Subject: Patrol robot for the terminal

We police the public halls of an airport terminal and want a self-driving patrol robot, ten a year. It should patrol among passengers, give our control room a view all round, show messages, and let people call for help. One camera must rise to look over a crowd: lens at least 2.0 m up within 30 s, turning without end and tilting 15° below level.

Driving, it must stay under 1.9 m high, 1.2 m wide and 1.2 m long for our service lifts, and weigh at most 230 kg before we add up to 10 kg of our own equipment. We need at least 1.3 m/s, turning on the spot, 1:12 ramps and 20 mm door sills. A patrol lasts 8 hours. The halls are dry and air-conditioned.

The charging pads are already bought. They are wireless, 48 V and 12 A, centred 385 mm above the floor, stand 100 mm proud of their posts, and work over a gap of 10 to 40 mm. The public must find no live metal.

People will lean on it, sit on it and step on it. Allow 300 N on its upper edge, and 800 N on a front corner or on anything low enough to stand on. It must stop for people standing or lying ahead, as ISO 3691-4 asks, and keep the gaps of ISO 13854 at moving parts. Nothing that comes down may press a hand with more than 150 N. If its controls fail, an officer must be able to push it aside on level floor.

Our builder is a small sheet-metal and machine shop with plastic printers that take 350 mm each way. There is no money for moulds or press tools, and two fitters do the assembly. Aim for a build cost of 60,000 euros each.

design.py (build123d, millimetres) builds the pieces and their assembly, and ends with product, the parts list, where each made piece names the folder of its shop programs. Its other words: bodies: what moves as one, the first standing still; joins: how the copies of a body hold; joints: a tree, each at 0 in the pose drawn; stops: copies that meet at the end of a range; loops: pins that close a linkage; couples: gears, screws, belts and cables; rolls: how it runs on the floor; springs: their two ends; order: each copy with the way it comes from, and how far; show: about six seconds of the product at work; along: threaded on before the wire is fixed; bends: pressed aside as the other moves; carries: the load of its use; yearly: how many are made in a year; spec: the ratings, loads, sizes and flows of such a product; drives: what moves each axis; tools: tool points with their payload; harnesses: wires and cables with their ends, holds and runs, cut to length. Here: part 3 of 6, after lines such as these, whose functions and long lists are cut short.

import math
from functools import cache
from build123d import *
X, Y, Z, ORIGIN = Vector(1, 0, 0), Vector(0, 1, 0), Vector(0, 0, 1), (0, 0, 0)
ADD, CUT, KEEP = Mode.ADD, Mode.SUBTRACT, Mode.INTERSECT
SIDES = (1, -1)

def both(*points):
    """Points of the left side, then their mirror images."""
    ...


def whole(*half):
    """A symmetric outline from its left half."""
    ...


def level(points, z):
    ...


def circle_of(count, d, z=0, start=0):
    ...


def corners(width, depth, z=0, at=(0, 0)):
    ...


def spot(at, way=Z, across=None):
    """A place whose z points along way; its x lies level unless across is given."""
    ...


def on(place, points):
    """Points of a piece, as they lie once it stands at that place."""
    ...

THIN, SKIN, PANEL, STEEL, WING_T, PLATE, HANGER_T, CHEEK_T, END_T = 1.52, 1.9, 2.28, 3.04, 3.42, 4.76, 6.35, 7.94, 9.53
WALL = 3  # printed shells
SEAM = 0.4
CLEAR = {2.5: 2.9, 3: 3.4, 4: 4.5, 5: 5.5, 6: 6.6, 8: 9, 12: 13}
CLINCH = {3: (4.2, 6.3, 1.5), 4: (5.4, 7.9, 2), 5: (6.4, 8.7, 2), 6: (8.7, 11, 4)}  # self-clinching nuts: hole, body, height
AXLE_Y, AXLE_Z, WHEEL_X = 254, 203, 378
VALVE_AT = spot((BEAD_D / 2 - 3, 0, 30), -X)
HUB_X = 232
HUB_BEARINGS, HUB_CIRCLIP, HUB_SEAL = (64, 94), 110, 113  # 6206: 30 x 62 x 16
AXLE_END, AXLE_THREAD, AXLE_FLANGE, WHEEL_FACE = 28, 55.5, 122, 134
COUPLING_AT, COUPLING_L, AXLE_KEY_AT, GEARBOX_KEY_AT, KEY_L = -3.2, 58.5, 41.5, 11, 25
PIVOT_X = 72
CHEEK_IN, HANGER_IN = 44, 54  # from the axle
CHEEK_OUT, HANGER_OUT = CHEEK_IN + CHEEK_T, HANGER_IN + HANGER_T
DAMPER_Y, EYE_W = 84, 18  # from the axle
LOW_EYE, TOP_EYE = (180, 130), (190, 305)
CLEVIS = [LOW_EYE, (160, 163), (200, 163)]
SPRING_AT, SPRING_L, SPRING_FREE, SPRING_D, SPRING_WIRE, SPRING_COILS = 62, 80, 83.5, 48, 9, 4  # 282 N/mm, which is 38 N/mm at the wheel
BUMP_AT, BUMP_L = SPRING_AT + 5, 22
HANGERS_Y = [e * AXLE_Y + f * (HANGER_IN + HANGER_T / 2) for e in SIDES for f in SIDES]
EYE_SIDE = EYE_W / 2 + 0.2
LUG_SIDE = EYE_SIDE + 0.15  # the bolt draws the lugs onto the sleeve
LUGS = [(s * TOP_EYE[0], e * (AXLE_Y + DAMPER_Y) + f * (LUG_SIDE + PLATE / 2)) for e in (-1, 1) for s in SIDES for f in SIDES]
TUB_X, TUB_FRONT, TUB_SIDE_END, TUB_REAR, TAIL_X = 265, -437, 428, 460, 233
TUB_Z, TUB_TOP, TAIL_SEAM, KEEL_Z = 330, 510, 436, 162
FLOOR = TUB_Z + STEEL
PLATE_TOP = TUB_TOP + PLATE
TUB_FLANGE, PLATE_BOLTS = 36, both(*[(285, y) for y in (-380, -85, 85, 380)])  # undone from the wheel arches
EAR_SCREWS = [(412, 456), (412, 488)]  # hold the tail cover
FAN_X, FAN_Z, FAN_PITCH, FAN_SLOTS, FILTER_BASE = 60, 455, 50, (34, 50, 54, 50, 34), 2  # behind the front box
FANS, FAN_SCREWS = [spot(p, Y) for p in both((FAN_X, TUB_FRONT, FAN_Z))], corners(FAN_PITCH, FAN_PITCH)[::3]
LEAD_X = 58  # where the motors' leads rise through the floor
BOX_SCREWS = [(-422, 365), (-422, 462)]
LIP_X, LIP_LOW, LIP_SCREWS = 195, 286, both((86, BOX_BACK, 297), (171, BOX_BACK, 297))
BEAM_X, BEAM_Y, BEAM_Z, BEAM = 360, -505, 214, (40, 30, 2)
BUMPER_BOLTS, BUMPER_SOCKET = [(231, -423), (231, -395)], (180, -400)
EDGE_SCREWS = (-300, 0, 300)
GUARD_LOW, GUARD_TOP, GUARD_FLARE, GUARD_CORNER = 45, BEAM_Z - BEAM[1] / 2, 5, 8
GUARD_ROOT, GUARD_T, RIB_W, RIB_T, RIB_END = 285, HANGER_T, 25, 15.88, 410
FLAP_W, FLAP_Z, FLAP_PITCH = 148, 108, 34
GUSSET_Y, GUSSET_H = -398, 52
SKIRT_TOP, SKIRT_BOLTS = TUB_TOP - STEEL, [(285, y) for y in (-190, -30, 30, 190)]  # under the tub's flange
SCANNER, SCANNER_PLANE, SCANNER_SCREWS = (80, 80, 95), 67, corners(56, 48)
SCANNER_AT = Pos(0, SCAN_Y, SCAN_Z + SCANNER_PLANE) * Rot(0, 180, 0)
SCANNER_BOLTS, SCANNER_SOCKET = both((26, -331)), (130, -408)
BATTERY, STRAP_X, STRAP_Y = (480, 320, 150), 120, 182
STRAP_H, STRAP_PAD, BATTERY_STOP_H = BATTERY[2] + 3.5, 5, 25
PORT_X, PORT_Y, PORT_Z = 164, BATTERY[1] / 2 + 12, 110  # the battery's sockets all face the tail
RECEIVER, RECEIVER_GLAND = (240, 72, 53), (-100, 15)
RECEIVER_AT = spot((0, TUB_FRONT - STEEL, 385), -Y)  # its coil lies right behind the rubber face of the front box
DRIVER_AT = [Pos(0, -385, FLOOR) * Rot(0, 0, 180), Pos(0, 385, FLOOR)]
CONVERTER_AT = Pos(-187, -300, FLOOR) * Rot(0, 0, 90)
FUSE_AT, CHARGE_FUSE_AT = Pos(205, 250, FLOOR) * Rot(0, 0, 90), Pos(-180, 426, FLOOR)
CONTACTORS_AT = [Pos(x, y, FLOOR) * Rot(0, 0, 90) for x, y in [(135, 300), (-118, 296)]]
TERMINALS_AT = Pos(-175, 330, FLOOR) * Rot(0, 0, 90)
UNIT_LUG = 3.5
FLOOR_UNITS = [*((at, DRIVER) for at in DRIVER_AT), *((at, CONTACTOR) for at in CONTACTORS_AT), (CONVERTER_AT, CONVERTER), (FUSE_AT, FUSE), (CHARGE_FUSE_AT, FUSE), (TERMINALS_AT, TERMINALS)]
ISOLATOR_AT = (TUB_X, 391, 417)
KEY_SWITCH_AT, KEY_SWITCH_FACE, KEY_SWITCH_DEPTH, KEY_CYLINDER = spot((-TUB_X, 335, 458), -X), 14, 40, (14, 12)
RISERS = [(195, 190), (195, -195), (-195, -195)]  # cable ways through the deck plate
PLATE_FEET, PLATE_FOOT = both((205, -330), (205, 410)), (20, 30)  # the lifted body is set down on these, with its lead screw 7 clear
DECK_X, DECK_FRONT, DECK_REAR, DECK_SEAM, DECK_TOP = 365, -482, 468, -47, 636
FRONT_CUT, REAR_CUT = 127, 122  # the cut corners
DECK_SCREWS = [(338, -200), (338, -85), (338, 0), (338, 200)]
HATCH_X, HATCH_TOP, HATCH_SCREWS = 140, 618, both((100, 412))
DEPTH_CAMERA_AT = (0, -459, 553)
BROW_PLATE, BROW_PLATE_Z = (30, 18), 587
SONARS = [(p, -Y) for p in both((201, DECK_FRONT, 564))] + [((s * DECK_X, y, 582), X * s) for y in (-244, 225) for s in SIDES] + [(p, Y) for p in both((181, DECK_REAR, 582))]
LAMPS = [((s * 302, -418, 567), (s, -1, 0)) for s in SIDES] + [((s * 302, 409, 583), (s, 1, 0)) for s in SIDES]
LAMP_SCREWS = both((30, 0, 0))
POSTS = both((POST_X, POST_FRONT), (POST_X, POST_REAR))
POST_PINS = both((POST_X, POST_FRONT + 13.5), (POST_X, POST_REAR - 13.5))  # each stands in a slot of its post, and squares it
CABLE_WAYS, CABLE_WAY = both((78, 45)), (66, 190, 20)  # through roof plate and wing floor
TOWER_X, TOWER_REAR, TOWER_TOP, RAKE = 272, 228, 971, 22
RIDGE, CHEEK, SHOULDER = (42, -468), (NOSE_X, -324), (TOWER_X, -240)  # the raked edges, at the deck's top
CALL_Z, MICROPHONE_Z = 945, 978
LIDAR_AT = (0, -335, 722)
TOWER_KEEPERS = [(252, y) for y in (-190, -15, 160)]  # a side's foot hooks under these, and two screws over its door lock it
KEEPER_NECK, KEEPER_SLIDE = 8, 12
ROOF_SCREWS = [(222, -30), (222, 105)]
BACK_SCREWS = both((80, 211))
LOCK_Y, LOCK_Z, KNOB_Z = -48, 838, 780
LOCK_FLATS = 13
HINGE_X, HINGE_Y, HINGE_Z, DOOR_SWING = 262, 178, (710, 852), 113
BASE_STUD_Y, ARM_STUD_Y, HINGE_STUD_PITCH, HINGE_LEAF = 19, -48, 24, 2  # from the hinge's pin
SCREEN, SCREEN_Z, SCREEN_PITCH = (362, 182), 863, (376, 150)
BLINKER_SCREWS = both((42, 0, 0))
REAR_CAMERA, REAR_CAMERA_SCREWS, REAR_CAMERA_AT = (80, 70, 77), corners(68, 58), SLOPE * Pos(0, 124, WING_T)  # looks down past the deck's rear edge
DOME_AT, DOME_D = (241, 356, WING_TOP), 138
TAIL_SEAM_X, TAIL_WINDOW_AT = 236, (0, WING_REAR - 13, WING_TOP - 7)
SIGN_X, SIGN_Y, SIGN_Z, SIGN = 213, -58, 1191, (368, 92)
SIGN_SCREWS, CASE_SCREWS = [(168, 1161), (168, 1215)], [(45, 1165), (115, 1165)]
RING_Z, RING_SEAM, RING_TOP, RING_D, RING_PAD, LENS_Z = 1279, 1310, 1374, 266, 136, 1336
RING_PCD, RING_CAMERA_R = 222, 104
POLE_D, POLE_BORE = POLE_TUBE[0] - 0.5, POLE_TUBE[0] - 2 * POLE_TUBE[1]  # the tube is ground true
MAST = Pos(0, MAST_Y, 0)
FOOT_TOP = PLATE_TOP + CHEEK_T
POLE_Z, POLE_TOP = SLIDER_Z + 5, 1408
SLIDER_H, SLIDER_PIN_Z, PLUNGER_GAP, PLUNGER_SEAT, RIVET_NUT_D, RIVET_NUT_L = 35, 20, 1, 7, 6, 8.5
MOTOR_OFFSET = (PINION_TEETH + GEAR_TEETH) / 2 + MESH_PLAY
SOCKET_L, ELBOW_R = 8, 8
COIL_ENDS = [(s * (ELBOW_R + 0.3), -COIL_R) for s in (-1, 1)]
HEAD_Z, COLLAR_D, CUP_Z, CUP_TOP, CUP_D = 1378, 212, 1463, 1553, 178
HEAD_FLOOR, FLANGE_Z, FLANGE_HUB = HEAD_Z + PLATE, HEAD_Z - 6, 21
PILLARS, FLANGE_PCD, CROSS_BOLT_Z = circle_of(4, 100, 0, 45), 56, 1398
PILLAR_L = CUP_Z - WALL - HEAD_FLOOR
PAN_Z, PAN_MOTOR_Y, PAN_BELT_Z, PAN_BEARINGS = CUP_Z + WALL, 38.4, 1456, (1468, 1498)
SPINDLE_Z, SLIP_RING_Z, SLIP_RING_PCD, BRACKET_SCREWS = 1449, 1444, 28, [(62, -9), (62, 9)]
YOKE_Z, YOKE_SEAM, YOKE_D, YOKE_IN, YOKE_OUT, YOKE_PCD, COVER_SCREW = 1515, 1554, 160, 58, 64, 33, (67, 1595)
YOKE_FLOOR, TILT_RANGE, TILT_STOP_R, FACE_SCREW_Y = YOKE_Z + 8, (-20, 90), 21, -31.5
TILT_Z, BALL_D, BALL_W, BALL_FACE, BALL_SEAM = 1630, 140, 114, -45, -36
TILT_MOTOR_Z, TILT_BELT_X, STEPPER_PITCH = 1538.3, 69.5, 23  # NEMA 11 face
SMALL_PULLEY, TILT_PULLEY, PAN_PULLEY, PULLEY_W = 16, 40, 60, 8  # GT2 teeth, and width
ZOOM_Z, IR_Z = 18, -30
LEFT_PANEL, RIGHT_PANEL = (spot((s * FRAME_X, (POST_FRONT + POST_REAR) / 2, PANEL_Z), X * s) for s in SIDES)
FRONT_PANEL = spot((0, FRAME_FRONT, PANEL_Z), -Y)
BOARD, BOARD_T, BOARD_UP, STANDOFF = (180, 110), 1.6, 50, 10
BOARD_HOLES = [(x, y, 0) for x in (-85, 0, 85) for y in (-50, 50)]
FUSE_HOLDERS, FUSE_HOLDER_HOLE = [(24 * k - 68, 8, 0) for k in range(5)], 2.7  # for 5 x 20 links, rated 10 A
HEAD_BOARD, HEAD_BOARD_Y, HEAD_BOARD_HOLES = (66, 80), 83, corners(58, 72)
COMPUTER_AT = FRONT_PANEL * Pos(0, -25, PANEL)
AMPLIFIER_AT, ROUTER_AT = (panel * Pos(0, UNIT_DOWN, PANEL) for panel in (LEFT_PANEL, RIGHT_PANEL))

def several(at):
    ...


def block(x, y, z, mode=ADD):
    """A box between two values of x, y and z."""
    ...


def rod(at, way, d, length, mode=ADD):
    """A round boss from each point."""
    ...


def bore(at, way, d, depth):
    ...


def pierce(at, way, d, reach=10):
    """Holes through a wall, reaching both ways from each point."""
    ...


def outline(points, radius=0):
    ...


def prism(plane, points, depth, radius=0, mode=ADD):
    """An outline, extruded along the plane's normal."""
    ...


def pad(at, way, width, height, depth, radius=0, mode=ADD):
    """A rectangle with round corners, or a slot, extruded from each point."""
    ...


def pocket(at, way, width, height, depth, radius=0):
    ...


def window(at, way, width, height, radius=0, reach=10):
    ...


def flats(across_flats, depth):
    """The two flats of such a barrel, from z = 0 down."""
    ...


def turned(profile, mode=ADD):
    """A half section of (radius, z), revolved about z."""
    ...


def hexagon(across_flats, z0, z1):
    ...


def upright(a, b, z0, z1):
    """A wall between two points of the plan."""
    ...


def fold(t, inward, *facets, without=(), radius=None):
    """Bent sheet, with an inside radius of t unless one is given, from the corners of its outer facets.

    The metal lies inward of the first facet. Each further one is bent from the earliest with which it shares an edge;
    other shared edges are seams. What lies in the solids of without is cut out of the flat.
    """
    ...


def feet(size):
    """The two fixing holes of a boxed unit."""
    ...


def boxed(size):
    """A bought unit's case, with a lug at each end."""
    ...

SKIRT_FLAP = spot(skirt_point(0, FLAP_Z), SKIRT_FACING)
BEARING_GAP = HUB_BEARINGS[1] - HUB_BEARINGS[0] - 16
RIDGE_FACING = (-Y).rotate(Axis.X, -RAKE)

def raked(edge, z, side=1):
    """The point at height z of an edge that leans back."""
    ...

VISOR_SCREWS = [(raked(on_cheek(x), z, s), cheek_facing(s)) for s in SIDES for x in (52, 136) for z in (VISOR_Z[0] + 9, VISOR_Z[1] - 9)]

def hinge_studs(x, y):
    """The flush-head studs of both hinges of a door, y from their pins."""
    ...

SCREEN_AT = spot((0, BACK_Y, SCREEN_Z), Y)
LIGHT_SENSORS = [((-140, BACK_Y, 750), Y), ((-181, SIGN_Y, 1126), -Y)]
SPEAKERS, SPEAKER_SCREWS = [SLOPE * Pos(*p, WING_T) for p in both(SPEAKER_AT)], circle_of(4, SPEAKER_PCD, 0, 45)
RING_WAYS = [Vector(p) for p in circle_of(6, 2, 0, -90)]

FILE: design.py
# ---------------------------------------------------------------- head

FLANGE_OUTSIDE = [(FLANGE_HUB - 1, POLE_TOP + 3), (FLANGE_HUB, POLE_TOP + 2), (FLANGE_HUB, HEAD_Z), (34, HEAD_Z), (34, FLANGE_Z)]
FLANGE_INSIDE = [(10, POLE_TOP + 3), (10, POLE_TOP), (POLE_D / 2 + 0.1, POLE_TOP), (POLE_D / 2 + 0.1, FLANGE_Z + 1), (16, FLANGE_Z)]
FLANGE_SCREWS = circle_of(4, FLANGE_PCD, FLANGE_Z, 45)


def make_head_flange():
    """The head stands on its brim, and is screwed to it from below."""
    with BuildPart() as flange:
        turned(FLANGE_OUTSIDE + FLANGE_INSIDE[::-1])
        pierce(FLANGE_SCREWS, Z, CLEAR[4])
        pierce((0, 0, CROSS_BOLT_Z), Y, 6.2, 25)
        bore((0, 0, CROSS_BOLT_Z), -X, 5, 25)  # a set screw takes up the play
    return flange.part


def make_head_plate():
    with BuildPart() as plate:
        rod(ORIGIN, Z, 162, PLATE)
        pad((0, 64, 0), Z, 72, 126, PLATE, 3)
        pierce(ORIGIN, Z, 2 * FLANGE_HUB + 0.4)
        window(ORIGIN, Z, 14, 62, 3)  # lifts off over the cross bolt and its nut
        pierce(level(FLANGE_SCREWS, 0), Z, CLINCH[4][0])
        pierce(level(BRACKET_SCREWS, 0), Z, 4)  # the slip ring's bracket floats on its M3 screws
        pierce(PILLARS, Z, CLEAR[4])
        pierce(on(Pos(0, HEAD_BOARD_Y), HEAD_BOARD_HOLES), Z, 4.2)
        pierce((*COIL_ENDS[1], 0), Z, 16.4)
    return plate.part


def make_pillar():
    with BuildPart() as pillar:
        rod(ORIGIN, Z, 10, PILLAR_L)
        pierce([ORIGIN, (0, 0, PILLAR_L)], Z, 4, 13)
    return pillar.part


def make_slip_ring_bracket():
    """Its screws stay slack until the pan spindle has centred the slip ring, and are then tightened from below, with the mast raised."""
    with BuildPart() as bracket:
        low = HEAD_FLOOR + STEEL
        fold(STEEL, -Z, level([(-20, -19), (44, -19), (44, 19), (-20, 19)], SLIP_RING_Z), upright((44, -19), (44, 19), low, SLIP_RING_Z), level([(44, -19), (70, -19), (70, 19), (44, 19)], low))
        pierce((0, 0, SLIP_RING_Z), Z, 20.4)
        pierce(circle_of(3, SLIP_RING_PCD, SLIP_RING_Z), Z, 3)
        pierce(level(BRACKET_SCREWS, low), Z, 3)
    return bracket.part


def pan_drive_opening(z):
    pierce((0, 0, z), Z, 82, 4)
    window((0, PAN_MOTOR_Y, z), Z, 34, 34, 4, 4)
    pierce(level(PILLARS, z), Z, CLEAR[4], 4)


def make_collar():
    with BuildPart() as collar:
        r = COLLAR_D / 2
        turned([(0, HEAD_Z), (r - 20, HEAD_Z), (r, HEAD_Z + 21), (r, CUP_Z - 21), (r - 21, CUP_Z), (0, CUP_Z)])
        pad((0, 66, HEAD_Z), Z, 80, 130, CUP_Z - HEAD_Z, 5)
        turned([(0, HEAD_Z), (r - 24, HEAD_Z), (r - WALL, HEAD_Z + 22), (r - WALL, CUP_Z - 22), (r - 22, CUP_Z - WALL), (0, CUP_Z - WALL)], CUT)
        pocket((0, 66, HEAD_Z), Z, 80 - 2 * WALL, 130 - 2 * WALL, CUP_Z - HEAD_Z - WALL, 2)
        pan_drive_opening(CUP_Z)
    return collar.part


def make_cup():
    with BuildPart() as cup:
        r = CUP_D / 2
        with BuildSketch(Plane.XZ):
            with BuildLine():
                ThreePointArc((66, CUP_Z), (83, 1508), (r, CUP_TOP))
                Line((r, CUP_TOP), (r - WALL, CUP_TOP))
                ThreePointArc((r - WALL, CUP_TOP), (83 - WALL, 1508), (64, PAN_Z))
                Polyline((64, PAN_Z), (0, PAN_Z), (0, CUP_Z), (66, CUP_Z))
            make_face()
        revolve(axis=Axis.Z)
        pan_drive_opening(CUP_Z)
    return cup.part


PAN_TOP = PAN_BEARINGS[1] + 7
PAN_OUTSIDE = [(20.5, PAN_TOP), (21, PAN_TOP - 0.5), (21, PAN_Z + 4), (59, PAN_Z + 4), (59, PAN_Z)]
PAN_INSIDE = [(16.5, PAN_TOP), (16.015, PAN_TOP - 0.5), (16.015, PAN_BEARINGS[1]), (14.5, PAN_BEARINGS[1]),
              (14.5, PAN_BEARINGS[0] + 7), (16.015, PAN_BEARINGS[0] + 7), (16.015, PAN_Z + 0.5), (16.5, PAN_Z)]  # 6804: 20 x 32 x 7
PAN_LEAD_HOLE = (-31, 10)
PAN_PILOT_HOLE, BELT_SHIFT = 24.5, 2  # each motor shifts in slots, to tension its belt
INDEX_AT, INDEX_GAP = (-24, -22), 2  # a magnet in the yoke passes a Hall sensor once a turn, with the camera looking ahead
STEPPER_SCREWS = corners(STEPPER_PITCH, STEPPER_PITCH)


def make_pan_base():
    with BuildPart() as base:
        turned(PAN_OUTSIDE + PAN_INSIDE[::-1])
        pierce(level(PILLARS, PAN_Z), Z, CLEAR[4])
        pierce((0, PAN_MOTOR_Y, PAN_Z), Z, PAN_PILOT_HOLE)
        window(on(Pos(0, PAN_MOTOR_Y, PAN_Z), STEPPER_SCREWS), Z, CLEAR[2.5], CLEAR[2.5] + BELT_SHIFT, 2)
        pierce((*INDEX_AT, PAN_Z), Z, 8)  # M8 x 1
        pierce((*PAN_LEAD_HOLE, PAN_Z), Z, 13)
    return base.part


SPINDLE_OUTSIDE = [(9.4, SPINDLE_Z), (9.98, SPINDLE_Z + 0.6), (9.98, PAN_BEARINGS[0] - 1), (10.005, PAN_BEARINGS[0] - 0.5), (10.005, PAN_TOP), (11.7, PAN_TOP), (11.7, YOKE_Z - 6), (21.5, YOKE_Z - 6), (21.5, YOKE_Z)]
SPINDLE_BORE, SPINDLE_GROOVE = 10, (9.5, PAN_BEARINGS[0] - 1.3, PAN_BEARINGS[0])  # DIN 471 groove
YOKE_SCREWS = circle_of(4, YOKE_PCD, YOKE_Z, 45)
TILT_SEAT = 20.96  # bored after printing, a light press for the 6801: 12 x 21 x 5


def make_pan_spindle():
    with BuildPart() as spindle:
        turned([(SPINDLE_BORE / 2, SPINDLE_Z), *SPINDLE_OUTSIDE, (SPINDLE_BORE / 2, YOKE_Z)])
        r, low, high = SPINDLE_GROOVE
        turned([(r, low), (11, low), (11, high), (r, high)], CUT)
        pierce(YOKE_SCREWS, Z, 4, 7)
    return spindle.part


def make_yoke():
    with BuildPart() as yoke:
        r = YOKE_D / 2
        turned([(0, YOKE_Z), (r - 3, YOKE_Z), (r, YOKE_Z + 3), (r, YOKE_SEAM), (r - 2, YOKE_SEAM), (r - 2, YOKE_FLOOR), (0, YOKE_FLOOR)])
        block((YOKE_OUT, r), (-16, 16), (YOKE_FLOOR, YOKE_SEAM), CUT)  # way in to the motor's pulley
        for s in SIDES:
            block((s * YOKE_IN, s * YOKE_OUT), (-28, 28), (YOKE_Z, TILT_Z))
            rod((s * YOKE_IN, 0, TILT_Z), X * s, 56, YOKE_OUT - YOKE_IN)
            for f in SIDES:
                block((s * YOKE_OUT, s * 71), (f * 17, f * 28), (YOKE_Z, COVER_SCREW[1] + 5))
                bore((s * COVER_SCREW[0], f * 28, COVER_SCREW[1]), -Y * f, 2.4, 9)
            bore((s * YOKE_OUT, 0, TILT_Z), -X * s, TILT_SEAT, 5)
        pierce((0, 0, TILT_Z), X, 18, YOKE_OUT)
        pierce((-YOKE_IN, 0, TILT_MOTOR_Z), X, 20, 7)  # for the camera's wires
        for points, d in [([ORIGIN], 22.6), (STEPPER_SCREWS, CLEAR[2.5])]:  # slots, to tension the belt
            window(on(spot((YOKE_IN, 0, TILT_MOTOR_Z), X), points), X, d, d + BELT_SHIFT, d / 2, 7)
        pierce((0, 0, YOKE_Z), Z, 14)
        bore((*INDEX_AT, YOKE_Z), Z, 6.2, 3)
        pierce(YOKE_SCREWS, Z, CLEAR[4])
        pierce((0, 0, TILT_Z + TILT_STOP_R), X, 2.4, YOKE_OUT)
    return yoke.part


def yoke_body(wall):
    with BuildPart() as body:
        r = YOKE_D / 2 - wall
        with BuildSketch(Plane.XZ):
            with BuildLine():
                Polyline((50, 1685 - wall), (0, 1685 - wall), (0, YOKE_Z), (r, YOKE_Z), (r, 1640))
                TangentArc((r, 1640), (50, 1685 - wall), tangent=(0, 1))
            make_face()
        revolve(axis=Axis.Z)
        block((-YOKE_IN - wall, YOKE_IN + wall), (-90, 90), (YOKE_SEAM + 4 - wall, 1700), CUT)
    return body.part


def make_yoke_cover():
    """Front and rear halves are alike."""
    with BuildPart() as cover:
        screws = both((COVER_SCREW[0], -28, COVER_SCREW[1]))
        rod(screws, -Y, 11, 30)
        add(yoke_body(1), mode=KEEP)
        add(yoke_body(0) - yoke_body(2))
        block((-90, 90), (-90, -SEAM / 2), (YOKE_SEAM + SEAM, 1700), KEEP)
        block((-YOKE_OUT, YOKE_OUT), (-28, 0), (1560, TILT_Z), CUT)
        for s in SIDES:
            block((s * (YOKE_IN - 0.3), s * YOKE_OUT), (-28.3, 0), (1550, 1580), CUT)
        pierce((0, 0, TILT_Z), X, 56.6, YOKE_OUT)
        bore(screws, -Y, 3.3, 30)
        bore([Vector(p) - Y * 3 for p in screws], -Y, 6.5, 30)
    return cover.part


TRUNNION_R, TRUNNION_FLAT, TRUNNION_BORE, COLLAR_R, CLIP_R, CLIP_W = 5.985, 5.3, 7.5, 7.2, 5.75, 1.3  # DIN 471 grooves
BALL_IN, BALL_BOSS, COLLAR_END, PULLEY_END = 48, 40, TILT_BELT_X - PULLEY_W / 2, TILT_BELT_X + PULLEY_W / 2
BALL_SCREW_AT, BALL_NUT_Y = ((BALL_IN + BALL_BOSS) / 2, -TRUNNION_FLAT - 16, 0), -13


def trunnion_profile(seat):
    """From the inner end, which stands 3 past its seat in the ball, to the collar that bears on the bearing."""
    return [(5.5, seat - 3), (TRUNNION_R, seat - 2.5), (TRUNNION_R, YOKE_OUT), (COLLAR_R, YOKE_OUT), (COLLAR_R, COLLAR_END)]


PULLEY_SEAT = [(TRUNNION_R, COLLAR_END), (TRUNNION_R, PULLEY_END + 2), (5.5, PULLEY_END + 2.5)]


def trunnion(profile, grooves):
    """A hollow pin; z is the distance from the ball's middle. Collars outside and circlips inside centre the ball between its bearings."""
    turned([(TRUNNION_BORE / 2, profile[0][1]), *profile, (TRUNNION_BORE / 2, profile[-1][1])])
    for z in grooves:
        turned([(CLIP_R, z), (COLLAR_R, z), (COLLAR_R, z + CLIP_W), (CLIP_R, z + CLIP_W)], CUT)


def make_drive_trunnion():
    with BuildPart() as pin:
        trunnion(trunnion_profile(BALL_BOSS) + PULLEY_SEAT, (BALL_BOSS - CLIP_W, PULLEY_END))
        for z in [(0, BALL_IN), (COLLAR_END, BALL_D)]:  # flats for the ball's set screw and the pulley
            block((-6, 6), (TRUNNION_FLAT, 7), z, CUT)
    return pin.part


def make_cable_trunnion():
    with BuildPart() as pin:
        trunnion(trunnion_profile(BALL_IN), (BALL_IN - CLIP_W,))
    return pin.part


def make_ball():
    with BuildPart() as ball:
        Sphere(BALL_D / 2, rotation=(0, 90, 0))
        block((-BALL_W / 2, BALL_W / 2), (BALL_SEAM, BALL_D), (-BALL_D, BALL_D), KEEP)
        with BuildPart(mode=CUT):
            Sphere(BALL_D / 2 - 4.5, rotation=(0, 90, 0))
            block((-BALL_IN, BALL_IN), (-BALL_D, BALL_D), (-BALL_D, BALL_D), KEEP)
        for x in range(-36, 37, 9):  # cooling grooves over the crown
            r = math.sqrt((BALL_D / 2) ** 2 - x * x)
            add(Solid.revolve(Plane.XZ * outline([(x - 1.5, r - 2), (x + 1.5, r - 2), (x + 1.5, r + 3), (x - 1.5, r + 3)]), 100, Axis.X).rotate(Axis.X, -75), mode=CUT)
        pad((BALL_BOSS, BALL_SCREW_AT[1] + 16, 0), X, 32, 22, BALL_IN - BALL_BOSS, 8)
        pierce(ORIGIN, X, 12, BALL_W)  # reamed through both sides
        bore(BALL_SCREW_AT, Y, CLEAR[4], 20)
        block((0, BALL_IN + 0.3), (BALL_NUT_Y, BALL_NUT_Y + 3.5), (-3.6, 3.6), CUT)  # traps the set screw's nut
        down, up = TILT_RANGE
        for s in SIDES:
            track = Plane.XZ * Pos(s * BALL_W / 2, TILT_STOP_R) * outline(whole((4, -2), (4, 2)))  # the stop screws meet its ends 2 degrees past the range
            add(Solid.revolve(track, up - down + 12, Axis.X).rotate(Axis.X, down - 6), mode=CUT)
            bore((s * BALL_W / 2, FACE_SCREW_Y, 0), -X * s, 3.3, 10)
            bore((s * BALL_W / 2, FACE_SCREW_Y, 0), -X * s, 6, 3)
    return ball.part


ZOOM_SCREWS, ZOOM_BOSS, ZOOM_LUG = both((29, BALL_SEAM + 2, ZOOM_Z)), 4, 3


def make_ball_face():
    with BuildPart() as face:
        Sphere(BALL_D / 2, rotation=(90, 0, 0))
        block((-BALL_W / 2, BALL_W / 2), (BALL_FACE, BALL_SEAM), (-BALL_D, BALL_D), KEEP)
        rod((0, BALL_SEAM, 0), Y, 95.4, 2)  # spigot
        bore((0, BALL_SEAM + 2, 0), -Y, 90, 4)
        for s in SIDES:  # lugs for the screws
            block((s * 39, s * 47.9), (BALL_SEAM - 3, FACE_SCREW_Y + 5), (-6, 6))
        pierce((0, FACE_SCREW_Y, 0), X, 2.4, BALL_W)
        bore((0, BALL_FACE, 0), Y, 100.4, 2)
        pierce((0, BALL_FACE, ZOOM_Z), Y, 38.4)
        bore((0, BALL_FACE, ZOOM_Z), Y, 50, 4)
        pierce((0, BALL_FACE, IR_Z), Y, 24.2)
        rod(ZOOM_SCREWS, -Y, 8, ZOOM_BOSS)
        bore(ZOOM_SCREWS, -Y, 2.4, 7.5)
    return face.part


def make_camera_window():
    with BuildPart() as disc:
        rod(ORIGIN, -Z, 100, 2)
    return disc.part


def make_zoom_block():
    with BuildPart() as camera:
        pad(ORIGIN, -Z, 42, 40, 62, 4)
        pad((0, 0, -ZOOM_BOSS), -Z, 68, 12, ZOOM_LUG, 4)
        turned([(0, 0), (19, 0), (19, 4), (16, 4), (13, 1.5), (0, 3)])
        pierce(both((ZOOM_SCREWS[0][0], 0, 0)), Z, CLEAR[3])
    return camera.part


def make_camera_lamp():
    with BuildPart() as lamp:
        turned([(0, -12), (13.5, -12), (13.5, 0), (12, 0), (12, 4.5), (10, 4.5), (4, 0), (0, 2)])
    return lamp.part


def make_stepper():
    with BuildPart() as motor:  # NEMA 11 with encoder
        pad(ORIGIN, -Z, 28, 28, 32, 3)
        rod((0, 0, -32), -Z, 26, 9)
        rod(ORIGIN, Z, 22, 2)
        bore(STEPPER_SCREWS, -Z, 2.5, 5)
        pierce(ORIGIN, Z, 5.1)
    return motor.part


def make_stepper_shaft():
    with BuildPart() as shaft:
        rod((0, 0, -9.9), Z, 4.97, 27.9)
        block((-3, 3), (2, 3), (4, 18), CUT)
    return shaft.part


def pulley_radius(teeth):
    return teeth / math.pi - 0.25


def make_pulley(teeth, hole, flat=None):
    """A GT2 pulley with a D-bore, or a hub for a set screw. Only the motor's has flanges, so that the belt slides onto the other. The teeth are left plain"""
    with BuildPart() as pulley:
        r = pulley_radius(teeth)
        rod((0, 0, -PULLEY_W / 2), Z, 2 * r, PULLEY_W)
        if teeth == SMALL_PULLEY:
            rod([(0, 0, -4.5), (0, 0, 3.5)], Z, 2 * r + 4, 1)
        if not flat:
            rod(ORIGIN, Z, 30, 9.5)
            bore((0, 0, 7), -Y, 3, 16)
        with BuildSketch():
            Circle(hole / 2)
            if flat:
                with Locations((0, flat + 5)):
                    Rectangle(hole, 10, mode=CUT)
        extrude(amount=10, both=True, mode=CUT)
    return pulley.part


def make_belt(teeth, distance):
    """From the large pulley at the origin to the motor's on +y."""
    with BuildPart() as belt:
        for more, mode in ((1, ADD), (0, CUT)):
            large, small = pulley_radius(teeth) + more, pulley_radius(SMALL_PULLEY) + more
            sine = (large - small) / distance
            a, b = (large * math.sqrt(1 - sine**2), large * sine), (small * math.sqrt(1 - sine**2), distance + small * sine)
            with BuildSketch():
                with BuildLine():
                    ThreePointArc((-a[0], a[1]), (0, -large), a)
                    Line(a, b)
                    ThreePointArc(b, (0, distance + small), (-b[0], b[1]))
                    Line((-b[0], b[1]), (-a[0], a[1]))
                make_face()
            extrude(amount=3, both=True, mode=mode)
    return belt.part


def make_slip_ring():
    with BuildPart() as stator:
        turned([(0, -18), (10, -18), (10, 0), (17.5, 0), (17.5, 2), (5, 2), (5, -10), (0, -10)])
        pierce(circle_of(3, SLIP_RING_PCD), Z, CLEAR[3], 3)
    return stator.part


def make_slip_ring_rotor():
    with BuildPart() as rotor:
        rod((0, 0, -9.9), Z, SPINDLE_BORE - 0.1, 23.9)
    return rotor.part


# ---------------------------------------------------------------- boards and bought electrics


def board(size, holes):
    with BuildPart() as laminate:
        pad(ORIGIN, Z, *size, BOARD_T)
        pierce(holes, Z, 3.2)
    return laminate.part


def make_safety_board():
    return board(BOARD, BOARD_HOLES)


def make_fuse_board():
    with BuildPart() as laminate:
        add(board(BOARD, BOARD_HOLES))
        pierce(FUSE_HOLDERS, Z, FUSE_HOLDER_HOLE)
    return laminate.part


def make_head_board():
    return board(HEAD_BOARD, HEAD_BOARD_HOLES)


def make_battery():
    with BuildPart() as pack:
        pad(ORIGIN, Z, *BATTERY, 10)
        chamfer(pack.edges().group_by(Axis.Z)[-1], 3)
        pad((0, PORT_Y, PORT_Z), -Y, 120, 30, 12, 4)  # main terminals
        pad(both((PORT_X, PORT_Y, PORT_Z)), -Y, 46, 30, 12, 4)  # data on the left, charging on the right
        window(both((BATTERY[0] / 2, 0, 115)), X, 120, 30, 10, 25)  # grips
    return pack.part


def make_unit(size, fins=0):
    """Driver, converter, fuse holder, contactor, terminal block, computer, router or amplifier."""
    with BuildPart() as unit:
        boxed(size)
        if fins:
            pocket([((k - (fins - 1) / 2) * 10, 0, size[2]) for k in range(fins)], -Z, 6, size[1], 8)
    return unit.part


def make_isolator():
    with BuildPart() as switch:
        turned([(0, -45), (10.5, -45), (10.5, -14), (11, -14), (11, 0), (17, 0), (17, 3), (6, 4), (6, 16), (0, 16)])
        pad((0, 0, 16), Z, 34, 12, 8, 4)
        block((-1.45, 1.45), (0, 12.7), (0.2 - STEEL, 0))  # its key
    return switch.part


def make_charge_receiver():
    with BuildPart() as receiver:
        boxed(RECEIVER)
        rod((*RECEIVER_GLAND, 0), -Z, 20, 10)
    return receiver.part


def make_key_switch():
    """Feeds the four wheel brakes past the stop relays, so that the robot can be pushed."""
    with BuildPart() as switch:
        turned([(0, -KEY_SWITCH_DEPTH), (10, -KEY_SWITCH_DEPTH), (10, -14), (11, -14), (11, 0), (14.5, 0), (14.5, KEY_SWITCH_FACE - 2), (12.5, KEY_SWITCH_FACE), (0, KEY_SWITCH_FACE)])
        block((-1.45, 1.45), (0, 12.7), (0.2 - STEEL, 0))  # its lug lies in the hole's notch
        bore((0, 0, KEY_SWITCH_FACE), -Z, KEY_CYLINDER[0] + 0.1, KEY_CYLINDER[1] + 0.1)
    return switch.part


def make_key_cylinder():
    with BuildPart() as cylinder:
        rod((0, 0, KEY_SWITCH_FACE), -Z, *KEY_CYLINDER)
        pocket((0, 0, KEY_SWITCH_FACE), -Z, 1.5, 8, 8)
    return cylinder.part


def make_panel_socket(mouth):
    """Comes with its leads, and goes into its hole from behind; z = 0 is the back of the panel."""
    with BuildPart() as socket:
        turned([(0, -8), (7, -8), (7, -2), (10, -2), (10, 0), (8, 0), (8, SOCKET_L), (5, SOCKET_L), (5, SOCKET_L - mouth), (0, SOCKET_L - mouth)])
    return socket.part


def make_safety_edge():
    with BuildPart() as edge:
        with BuildSketch(Plane.YZ):
            with BuildLine():
                Polyline((-12, 15), (0, 15), (0, -15), (-12, -15))
                ThreePointArc((-12, -15), (-25, 0), (-12, 15))
            make_face()
            with Locations((-10, 15), (-10, -15)):
                Rectangle(2, 3, mode=CUT)
        extrude(amount=BEAM_X, both=True)
        bore([(x, 0, -4) for x in EDGE_SCREWS], -Y, 5, 8)
    return edge.part

def make_sonar():
    with BuildPart() as sonar:
        turned([(0, -26), (9, -26), (9, 0), (12, 0), (11, 2.5), (8, 2.5), (8, 1.5), (0, 1.5)])
    return sonar.part


def make_corner_lamp():
    with BuildPart() as lamp:
        pad(ORIGIN, Z, 96, 32, 11, 16)
        fillet(lamp.edges().group_by(Axis.Z)[-1], 6)
        bore(LAMP_SCREWS, Z, 4, 8)
    return lamp.part


def make_blinker(rows):
    with BuildPart() as lamp:
        middles = [20 * n - 10 * (rows - 1) for n in range(rows)]
        pad(ORIGIN, Z, 112, 20 * rows + 2, 10, 6)
        pocket([(0, y, 8) for y in middles], Z, 108, 17, 2, 8.5)  # each row lies in a trough of its own
        lenses = [(18 * k - 45, y, 8) for k in range(6) for y in middles]
        add([Solid.make_cone(7, 4, 3, Plane(p)) for p in lenses])
        bore(BLINKER_SCREWS, Z, 4, 7)
    return lamp.part


def make_depth_camera():
    with BuildPart() as camera:
        pad(ORIGIN, -Z, 90, 25, 25, 12.5)
        bore([(x, 0, 0) for x in (-30, -14, 8, 28)], -Z, 8, 1)
        bore(both((22.5, 0, -25)), Z, 3, 6)
    return camera.part


def make_lidar():
    with BuildPart() as lidar:
        turned([(0, 0), (51.5, 0), (51.5, 20), (50, 20), (50, 56), (51.5, 56), (51.5, 68), (47, 72), (0, 72)])
        bore(both((30, 0, 0)), Z, 4, 8)
    return lidar.part


def make_low_scanner():
    with BuildPart() as scanner:
        width, depth, height = SCANNER
        pad(ORIGIN, Z, width, depth, SCANNER_PLANE - 19, 10)
        turned([(0, 0), (32, 0), (32, SCANNER_PLANE - 19), (38, height - 10), (38, height - 2), (36, height), (0, height)])
        bore(SCANNER_SCREWS, Z, 5, 9)
    return scanner.part


def make_rear_camera():
    with BuildPart() as camera:
        pad(ORIGIN, Z, *REAR_CAMERA, 4)
        bore(ORIGIN, Z, 20, 1)
        bore(corners(36, 24), Z, 8, 1)
        bore(REAR_CAMERA_SCREWS, Z, 4, 8)
    return camera.part


def make_call_button():
    with BuildPart() as button:
        turned([(0, -32), (11, -32), (11, 0), (16, 0), (14, 3), (10, 3), (10, 2), (9, 2), (9, 4), (0, 4)])
    return button.part


def make_stop_button():
    """Its mushroom stands 10 proud of the hump, and 5 when it has latched, so that a flat palm trips it."""
    with BuildPart() as button:
        turned([(0, -36), (11, -36), (11, 0), (15, 0), (15, 11), (11, 12), (11, 24), (19, 24), (19, 31), (14, 35), (0, 36)])
    return button.part


def make_microphone():
    with BuildPart() as capsule:
        turned([(0, -12), (10, -12), (10, 0), (7, 0), (7, -2), (0, -2)])
    return capsule.part


def make_sign():
    with BuildPart() as sign:
        pad(ORIGIN, -Z, *SIGN, 14)
        bore(both(*[(x, z - SIGN_Z, -14) for x, z in SIGN_SCREWS]), Z, 4, 8)
        pocket([(0, (k - 7) * SIGN[1] / 16, 0) for k in range(15)], -Z, SIGN[0], 1.2, 1)  # louvres between the rows of lamps
    return sign.part


def make_screen():
    with BuildPart() as screen:
        pad(ORIGIN, -Z, *SCREEN, 22)
        pad((0, 0, -STANDOFF), -Z, SCREEN_PITCH[0] + 10, SCREEN_PITCH[1] + 14, 2, 3)
        pierce(corners(*SCREEN_PITCH, -STANDOFF), Z, CLEAR[3])
    return screen.part


def make_dome_aerial():
    with BuildPart() as dome:
        with BuildSketch(Plane.XZ):
            with BuildLine():
                Polyline((0, 29), (0, -14), (8, -14), (8, 0), (DOME_D / 2 - 3, 0), (DOME_D / 2 - 3, 3), (DOME_D / 2, 3), (DOME_D / 2, 6))
                TangentArc((0, 29), (DOME_D / 2, 6), tangent=(1, 0))
            make_face()
        revolve(axis=Axis.Z)
    return dome.part


def make_speaker():
    with BuildPart() as speaker:
        turned([(46, 0), (62, 0), (62, 7), (48, 7), (30, 26), (36, 26), (36, 44), (0, 44), (0, 16), (14, 20)])
        bore(SPEAKER_SCREWS, Z, 4, 7)
    return speaker.part


def make_fan():
    with BuildPart() as fan:
        pad(ORIGIN, Z, 60, 60, 25, 4)
        turned([(14, 0), (28.5, 0), (28.5, 25), (14, 25)], CUT)
        with Locations((0, 0, 13)), PolarLocations(21, 7):
            Box(17, 1.5, 16, rotation=(40, 0, 0))
        bore(FAN_SCREWS, Z, 4, 10)
    return fan.part


def make_fan_filter():
    """Lies outside the front wall, under the front box. Its grid unclips, and the pad behind it is left off"""
    with BuildPart() as cassette:
        pad(ORIGIN, Z, 60, 60, FILTER_BASE, 4)
        rod(ORIGIN, Z, 59, 9)
        bore(ORIGIN, Z, 56, 7.5)
        for k, length in enumerate(FAN_SLOTS):
            window((0, 9 * (k - len(FAN_SLOTS) // 2), 0), Z, length, 6, 3)
        pierce([(x, -y, z) for x, y, z in FAN_SCREWS], Z, CLEAR[4])
    return cassette.part


def make_ring_camera():
    with BuildPart() as camera:
        pad(ORIGIN, Z, 32, 28, 10, 3)
        rod(ORIGIN, Z, 14, 25)
        bore(both((12, 0, 0)), Z, 3, 6)
    return camera.part


def make_index_sensor():
    with BuildPart() as sensor:  # M8 x 1
        rod((0, 0, -5), Z, 8, YOKE_Z - INDEX_GAP - PAN_Z + 1)
        hexagon(13, 0, 4)
        pad((0, 0, 20), Y, 8, 7, 6)
    return sensor.part


def make_limit_switch():
    """Senses the flange of the lead nut, 0.7 from its tip, from 5 before the end of the stroke. The pole's switch has the same case."""
    with BuildPart() as switch:  # M8 x 1
        rod((0, 0, -2.8), Z, 8, 24)
        hexagon(13, 0, 4)
    return switch.part


# ---------------------------------------------------------------- bought hardware

HINGE_DEPTH = TOWER_X - SKIN - HINGE_X


def make_hinge_base():
    with BuildPart() as base:
        block((HINGE_DEPTH - HINGE_LEAF, HINGE_DEPTH), (-7, 30), (-20, 20))
        for s in SIDES:
            rod((0, 0, s * 8.1), Z * s, 9, 11.9)
            block((0, HINGE_DEPTH), (-3, 3), (s * 8.1, s * 20))
        rod((0, 0, -10), Z, 4, 20)
        pierce([(HINGE_DEPTH, BASE_STUD_Y, s * HINGE_STUD_PITCH / 2) for s in SIDES], X, 4.8)
    return base.part


def make_hinge_arm():
    """The gooseneck that swings the door clear of the wall."""
    with BuildPart() as arm:
        turned([(27, -8), (30, -8), (30, 8), (27, 8)])
        block((-30, HINGE_DEPTH), (-30, 0), (-8, 8), KEEP)
        block((-30, 0), (-1.5, 1.5), (-8, 8))
        rod((0, 0, -8), Z, 9, 16)
        block((HINGE_DEPTH - HINGE_LEAF, HINGE_DEPTH), (-62, -24), (-20, 20))
        pierce(ORIGIN, Z, 4.1)
        pierce([(HINGE_DEPTH, ARM_STUD_Y, s * HINGE_STUD_PITCH / 2) for s in SIDES], X, 4.8)
    return arm.part


def make_lock_barrel():
    with BuildPart() as barrel:
        turned([(5.05, -12), (8, -12), (8, 0), (10.5, 0), (9.5, 3), (5.05, 3)])
        flats(LOCK_FLATS, 12)
    return barrel.part


def make_lock_plug():
    with BuildPart() as plug:
        turned([(0, -12.1), (5, -12.1), (5, 3.1), (7, 3.1), (7, 4.5), (0, 4.5)])
        pad((0, 0, -12.1), -Z, 6.4, 6.4, 1.8)
        pocket((0, 0, 4.5), -Z, 1.5, 8, 4)
        bore((0, 0, -14), Z, 5, 10)
    return plug.part


def make_lock_cam():
    with BuildPart() as cam:
        prism(Plane.XZ.offset(-7), [(-7, -14.1), (17, -14.1), (17, -2 * SKIN - 2.4), (30, -2 * SKIN - 2.4), (30, -2 * SKIN - 0.4), (15, -2 * SKIN - 0.4), (15, -12.1), (-7, -12.1)], 14)
        window((0, 0, -13), Z, 6.5, 6.5)
    return cam.part


def make_door_knob():
    with BuildPart() as knob:
        turned([(0, 0), (5, 0), (4, 9), (9, 12), (9, 16), (6, 18), (0, 18)])
        bore(ORIGIN, Z, 4, 9)
    return knob.part


def make_lifting_eye():
    with BuildPart() as eye:  # DIN 580 M8
        turned([(0, -13), (4, -13), (4, 0), (10, 0), (10, 3), (6, 6), (0, 6)])
        with Locations(spot((0, 0, 18.5), X)):
            Torus(14, 4)
    return eye.part


def make_plate_foot():
    with BuildPart() as foot:
        rod(ORIGIN, Z, *PLATE_FOOT)
        rod(ORIGIN, -Z, 6, 10)
    return foot.part


def make_grommet(hole, sheet):
    with BuildPart() as grommet:
        r, lip = hole / 2, hole / 2 + hole / 12 - 0.6
        turned([(r - 3, -2), (lip, -2), (lip, 0), (r, 0), (r, sheet), (lip, sheet), (lip, sheet + 2), (r - 3, sheet + 2)])
    return grommet.part


def make_edging(sheet):
    """A rubber channel round a cable way."""
    with BuildPart() as edging:
        width, length, radius = CABLE_WAY
        pad([(0, 0, -1.5), (0, 0, sheet)], Z, width + 4, length + 4, 1.5, radius + 2)
        pad(ORIGIN, Z, width, length, sheet, radius)
        window(ORIGIN, Z, width - 4, length - 4, radius - 2)
    return edging.part


def make_beam_plug():
    with BuildPart() as plug:
        depth, height, wall = BEAM
        pad(ORIGIN, Z, depth, height, 3, 3)
        pad(ORIGIN, -Z, depth - 4 * wall, height - 4 * wall, 12, 2)
        pad([(0, 0, z) for z in (-3, -7, -11)], -Z, depth - 2 * wall, height - 2 * wall, 1, 2)
        pocket(ORIGIN, -Z, depth - 6 * wall, height - 6 * wall, 12, 1)
    return plug.part


MOUNT_H = 4


def make_tie_mount():
    with BuildPart() as mount:
        pad(ORIGIN, Z, 19, 19, 1.5)
        pad(ORIGIN, Z, 9, 7, MOUNT_H)
        block((-2, 2), (-4, 4), (1.5, 3), CUT)
    return mount.part


def make_ring(hole, d, width):
    """One ring of a ball bearing, or a standoff."""
    with BuildPart() as ring:
        turned([(hole / 2, 0), (d / 2, 0), (d / 2, width), (hole / 2, width)])
    return ring.part


def make_nut(d, across_flats, height):
    with BuildPart() as nut:
        hexagon(across_flats, 0, height)
        bore(ORIGIN, Z, d, height)
    return nut.part


def make_clinch_nut(d):
    with BuildPart() as nut:
        hole, body, height = CLINCH[d]
        turned([(d / 2, -0.9), (hole / 2, -0.9), (hole / 2, 0), (body / 2, 0), (body / 2, height), (d / 2, height)])
    return nut.part


def make_keeper():
    with BuildPart() as screw:
        head = SKIN + 0.2
        turned([(0, -6), (2.5, -6), (2.5, 0), (KEEPER_NECK / 2, 0), (KEEPER_NECK / 2, head), (5.8, head), (6.5, head + 0.7), (6, head + 3), (0, head + 3)])
        block((-7, 7), (-0.6, 0.6), (head + 1.5, head + 3), CUT)
    return screw.part


def make_rivet_nut():
    with BuildPart() as nut:  # the bulge that it forms behind the wall is left off
        rod(ORIGIN, -Z, RIVET_NUT_D, RIVET_NUT_L)
        pierce(ORIGIN, Z, 4)
    return nut.part


def make_stud(d, length):
    with BuildPart() as stud:
        rod(ORIGIN, Z, d, length)
    return stud.part


HEADS = {"ISO4762": {2.5: (4.5, 2.5, 2), 3: (5.5, 3, 2.5), 4: (7, 4, 3), 5: (8.5, 5, 4), 6: (10, 6, 5), 8: (13, 8, 6)},
         "ISO7380": {3: (5.7, 1.65, 2), 4: (7.6, 2.2, 2.5), 5: (9.5, 2.75, 3), 6: (10.5, 3.3, 4), 8: (14, 4.4, 5)},
         "ISO4017": {12: (18, 7.5, 0)}, "ISO4026": {3: (0, 0, 1.5), 4: (0, 0, 2), 5: (0, 0, 2.5)}, "TAPPING": {2.9: (5.5, 2.4, 2), 4.2: (8, 3.5, 3)}}  # across, height, key


@cache
def make_screw(name):
    kind, size = name.split()
    d, length = (float(v) for v in size.lstrip("M").split("x"))
    across, height, key = HEADS[kind][d]
    with BuildPart() as screw:
        rod(ORIGIN, -Z, d, length)
        if kind == "ISO4017":
            hexagon(across, 0, height)
        elif kind == "ISO4026":
            prism(Plane.XY.offset(-key), circle_of(6, key / math.cos(math.pi / 6)), key, mode=CUT)
        else:
            rim, crown = (0.9, 0.45) if kind == "ISO4762" else (0.25, 0.3)
            turned([(0, 0), (across / 2, 0), (across / 2, rim * height), (crown * across, height), (0, height)])
            prism(Plane.XY.offset(0.45 * height), circle_of(6, key / math.cos(math.pi / 6)), height, mode=CUT)
    return screw.part


# ---------------------------------------------------------------- where each copy stands

CORNERS = {"front left": (1, -1), "front right": (-1, -1), "rear left": (1, 1), "rear right": (-1, 1)}
WHEELS = list(CORNERS.values())
HUBS = [spot((s * HUB_X, e * AXLE_Y, AXLE_Z), X * s) for s, e in WHEELS]
DAMPER_WAYS = [Vector(s * (TOP_EYE[0] - LOW_EYE[0]), 0, TOP_EYE[1] - LOW_EYE[1]).normalized() for s, e in WHEELS]
DAMPERS = [spot((s * LOW_EYE[0], e * (AXLE_Y + DAMPER_Y), LOW_EYE[1]), way, Y.cross(way)) for (s, e), way in zip(WHEELS, DAMPER_WAYS)]
HALF_TURNS = [Location(), Rot(0, 0, 180)]
FLIP = Rot(180, 0, 0)


def spots(points, way=Z):
    return [spot(p, way) for p in points]


def each(places, *offsets):
    """Every offset on every place; a number is a step along the place's z."""
    return [place * (offset if isinstance(offset, Location) else Pos(0, 0, offset)) for place in several(places) for offset in offsets]


def crosswise(side, y, thickness):
    """For a plate drawn in x and height, with its middle at y."""
    return spot((0, y + side * thickness / 2, 0), -Y * side)


def outboard(points, y, facing=1):
    """Points of each corner's suspension, y from the axle toward the robot's end."""
    return [spot((s * x, e * (AXLE_Y + y), z), Y * e * facing) for s, e in WHEELS for x, z in points]


def pivots(y):
    return [spot((s * PIVOT_X, e * AXLE_Y + f * y, AXLE_Z), Y * f) for s, e in WHEELS for f in SIDES]


def through_walls(points, out, facing=1):
    """Points of y and z on both sides of the tub, so far out from its walls."""
    return [spot((s * (TUB_X + out), y, z), X * s * facing) for s in SIDES for y, z in points]


def on_feet(z):
    return [p for place, size in FLOOR_UNITS for p in each(place, *spots(level(feet(size), z)))]


TILT = MAST * Pos(0, 0, TILT_Z)
TRUNNIONS = each(TILT, spot(ORIGIN, X, Z), spot(ORIGIN, -X, Z))
STEPPERS = each(MAST, spot((0, PAN_MOTOR_Y, PAN_Z + 4), -Z), spot((YOKE_IN, 0, TILT_MOTOR_Z), X))
MAST_MOTOR = MAST * Pos(0, MOTOR_OFFSET, FOOT_TOP) * Rot(0, 0, 90)
BOARDS = each([LEFT_PANEL, RIGHT_PANEL], Pos(0, BOARD_UP, STANDOFF))
HEAD_BOARD_AT = MAST * Pos(0, HEAD_BOARD_Y, HEAD_Z + STANDOFF)
LOCKS = [spot((s * TOWER_X, LOCK_Y, LOCK_Z), X * s, -Y) for s in SIDES]
KNOBS = [spot((s * TOWER_X, LOCK_Y, KNOB_Z), X * s) for s in SIDES]
HINGES = [Pos(s * HINGE_X, HINGE_Y, z) * Rot(0, 90 - 90 * s, 0) for s in SIDES for z in HINGE_Z]
TOWER_STUDS, DOOR_STUDS = ([place for s in SIDES for place in spots(hinge_studs(s * TOWER_X, y), -X * s)] for y in (BASE_STUD_Y, ARM_STUD_Y))
COIL_SOCKETS = each(MAST, Pos(*COIL_ENDS[0], RING_Z), Pos(*COIL_ENDS[1], HEAD_FLOOR) * Rot(0, 180, 0))
CALL_AT, MICROPHONE_AT = (spot(raked((0, RIDGE[1]), z), RIDGE_FACING) for z in (CALL_Z, MICROPHONE_Z))
SKIRT_FLAPS = each(HALF_TURNS, SKIRT_FLAP)
SONARS_AT, LAMPS_AT = ([spot(*one) for one in some] for some in (SONARS, LAMPS))
RING_CAMERAS = [MAST * spot(way * RING_CAMERA_R + Z * LENS_Z, way) for way in RING_WAYS]

PLACES = {
    "Hanger": [crosswise(1, y, HANGER_T) for y in HANGERS_Y],
    "Damper lug": [Pos(x, 0, TOP_EYE[1]) * crosswise(1, y, PLATE) for x, y in LUGS],
    "Pivot bush": pivots(HANGER_IN),
    "Tub gusset": [Pos(s * TUB_X, 0, TUB_TOP - STEEL) * crosswise(s, GUSSET_Y, STEEL) for s in SIDES],
    "Plate nut": spots(level(PLATE_BOLTS + PLATE_FEET, PLATE_TOP)),
    "Plate foot": spots(level(PLATE_FEET, TUB_TOP), -Z),
    "Box nut": through_walls(BOX_SCREWS, -STEEL, -1),
    "Floor stud": on_feet(-STEEL),
    "Floor nut": on_feet(UNIT_LUG),
    "Charge receiver": [RECEIVER_AT],
    "Receiver stud": each(RECEIVER_AT, *spots(level(feet(RECEIVER), -STEEL))),
    "Receiver nut": each(RECEIVER_AT, *spots(level(feet(RECEIVER), UNIT_LUG))),
    "Lip nut": each(spots(LIP_SCREWS, Y), THIN + STEEL),
    "Skirt nut": spots(level(both(*SKIRT_BOLTS), TUB_TOP)),
    "Tub nut": spots(level(both(*BUMPER_BOLTS) + SCANNER_BOLTS, FLOOR)) + spots(corners(2 * STRAP_X, 2 * STRAP_Y, TUB_Z), -Z),
    "Tail nut": through_walls(EAR_SCREWS, -STEEL - SKIN, -1),
    "Floor grommet": spots(corners(2 * LEAD_X, 2 * AXLE_Y, TUB_Z)),
    "Bumper socket": [spot((*BUMPER_SOCKET, FLOOR), -Z)],
    "Bumper socket nut": [spot((*BUMPER_SOCKET, TUB_Z), -Z)],
    "Low scanner": [SCANNER_AT],
    "Scanner socket": [spot((*SCANNER_SOCKET, FLOOR), -Z)],
    "Scanner socket nut": [spot((*SCANNER_SOCKET, TUB_Z), -Z)],
    "Arm cheek": [crosswise(s, e * AXLE_Y + f * (CHEEK_IN + CHEEK_T / 2), CHEEK_T) for s, e in WHEELS for f in SIDES],
    **dict.fromkeys(("Arm end", "Hub housing", "Axle"), HUBS),
    **dict.fromkeys(("Gearmotor", "Gearmotor shaft"), each(HUBS, -END_T)),
    **dict.fromkeys(("Hub bearing inner", "Hub bearing outer"), each(HUBS, *HUB_BEARINGS)),
    **dict.fromkeys(("Inner spacer", "Outer spacer"), each(HUBS, HUB_BEARINGS[1] - BEARING_GAP)),
    "Hub circlip": each(HUBS, HUB_CIRCLIP),
    "Hub seal": each(HUBS, HUB_SEAL),
    "Locknut": each(HUBS, HUB_BEARINGS[0] - 7),
    "Coupling": each(HUBS, COUPLING_AT),
    "Drive key": each(HUBS, Pos(6.5, 0, AXLE_KEY_AT), Pos(6.5, 0, GEARBOX_KEY_AT)),
    **dict.fromkeys(("Rim", "Tyre"), each(HUBS, WHEEL_X - HUB_X)),
    "Hub cap": each(HUBS, WHEEL_FACE + 20),
    "Tyre valve": each(HUBS, Pos(0, 0, WHEEL_X - HUB_X) * VALVE_AT),
    "Pivot pin": pivots(CHEEK_OUT),
    "Pivot boss": each(pivots(CHEEK_IN), FLIP),
    "Eye sleeve": outboard([LOW_EYE, TOP_EYE], DAMPER_Y - EYE_SIDE),
    **dict.fromkeys(("Damper body", "Damper rod"), DAMPERS),
    "Road spring": each(DAMPERS, SPRING_AT),
    "Bump rubber": each(DAMPERS, BUMP_AT),
    "Spring collar": each(DAMPERS, SPRING_AT + SPRING_L),
    "Eye spacer": outboard(CLEVIS[:1], CHEEK_OUT),
    "Clevis spacer": outboard(CLEVIS[1:], CHEEK_OUT),
    "Clevis plate": [crosswise(s, e * (AXLE_Y + DAMPER_Y + EYE_SIDE + PLATE / 2), PLATE) for s, e in WHEELS],
    "Damper nut": outboard([TOP_EYE], DAMPER_Y + LUG_SIDE + PLATE),
    "Bumper beam": [Pos(0, BEAM_Y, BEAM_Z)],
    "Safety edge": [Pos(0, BEAM_Y - BEAM[0] / 2, BEAM_Z + 9)],
    "Side flap": SKIRT_FLAPS,
    "Flap nut": each(SKIRT_FLAPS, *spots(both((FLAP_PITCH / 2, 0, -PLATE)), -Z)),
    "Guard rib": [Pos(0, 0, GUARD_TOP - RIB_T), Pos(0, 0, GUARD_TOP) * Rot(0, 180, 0)],
    "Beam plug": [spot((s * BEAM_X, BEAM_Y, BEAM_Z), X * s) for s in SIDES],
    "Skirt": HALF_TURNS,
    "Battery stop": [spot((s * (BATTERY[0] / 2 + 0.5), 0, FLOOR + BATTERY_STOP_H / 2), X * s) for s in SIDES],
    "Strap pad": spots(both((STRAP_X, 0, FLOOR + STRAP_H)), -Z),
    "Battery": [Pos(0, 0, FLOOR)],
    "Battery strap": spots(both((STRAP_X, 0, FLOOR))),
    "Motor driver": DRIVER_AT,
    "Converter": [CONVERTER_AT],
    "Main fuse": [FUSE_AT],
    "Charge fuse": [CHARGE_FUSE_AT],
    "Contactor": CONTACTORS_AT,
    "Terminal block": [TERMINALS_AT],
    "Isolator": [spot(ISOLATOR_AT, X)],
    "Isolator nut": each(spot(ISOLATOR_AT, -X), STEEL),
    **dict.fromkeys(("Key switch", "Key cylinder"), [KEY_SWITCH_AT]),
    "Key switch nut": each(KEY_SWITCH_AT * FLIP, STEEL),
    "Riser grommet": spots(level(RISERS, TUB_TOP)),
    "Post": spots(level(POSTS, PLATE_TOP)),
    "Post pin": spots(level(POST_PINS, TUB_TOP)),
    "Side panel": [LEFT_PANEL, RIGHT_PANEL],
    "Front panel": [FRONT_PANEL],
    "Board standoff": each(BOARDS, *spots(level(BOARD_HOLES, -STANDOFF))),
    "Safety board": BOARDS[:1],
    "Fuse board": BOARDS[1:],
    "Computer": [COMPUTER_AT],
    "Amplifier": [AMPLIFIER_AT],
    "Router": [ROUTER_AT],
    "Sonar": SONARS_AT,
    "Deck rib": [spot((s * (DECK_X - FRONT_CUT / 2), DECK_FRONT + FRONT_CUT / 2, 0), (1, s, 0)) * Pos(0, 0, -WING_T / 2) for s in SIDES],
    "Sonar nut": each(SONARS_AT, FLIP * Pos(0, 0, SKIN)),
    "Corner lamp": LAMPS_AT,
    "Depth camera": [spot(DEPTH_CAMERA_AT, -Y)],
    "Brow plate": [spot((0, DECK_FRONT, BROW_PLATE_Z), -Y)],
    "Front deck nut": spots(level(both(*DECK_SCREWS[:2]), PLATE_TOP + SKIN)) + spots(level(both(TOWER_KEEPERS[0]), DECK_TOP - SKIN), -Z),
    "Rear deck nut": spots(level(both(*DECK_SCREWS[2:]), PLATE_TOP + SKIN)) + spots(level(both(*TOWER_KEEPERS[1:]) + BACK_SCREWS, DECK_TOP - SKIN), -Z),
    "Tower keeper": spots(level(both(TOWER_KEEPERS[0]) + both(*TOWER_KEEPERS[1:]), DECK_TOP)),
    "Hatch nut": spots(level(HATCH_SCREWS, PLATE_TOP + SKIN)),
    "Visor nut": each([spot(*one) for one in VISOR_SCREWS], FLIP * Pos(0, 0, SKIN)),
    "Lidar": [Pos(LIDAR_AT)],
    "Call button": [CALL_AT],
    "Call button nut": each(CALL_AT * FLIP, SKIN),
    "Microphone": each(MICROPHONE_AT, -SKIN),
    "Tower nut": spots(level(both(*ROOF_SCREWS) + BACK_SCREWS, TOWER_TOP)),
    "Screen": [SCREEN_AT],
    "Screen standoff": each(SCREEN_AT * FLIP, *spots(corners(*SCREEN_PITCH))),
    "Sensor window": [spot(*one) for one in LIGHT_SENSORS],
    "Tail window": [spot(TAIL_WINDOW_AT, Y)],
    "Door": [Pos(TOWER_X - SKIN, 0), Pos(-TOWER_X, 0)],
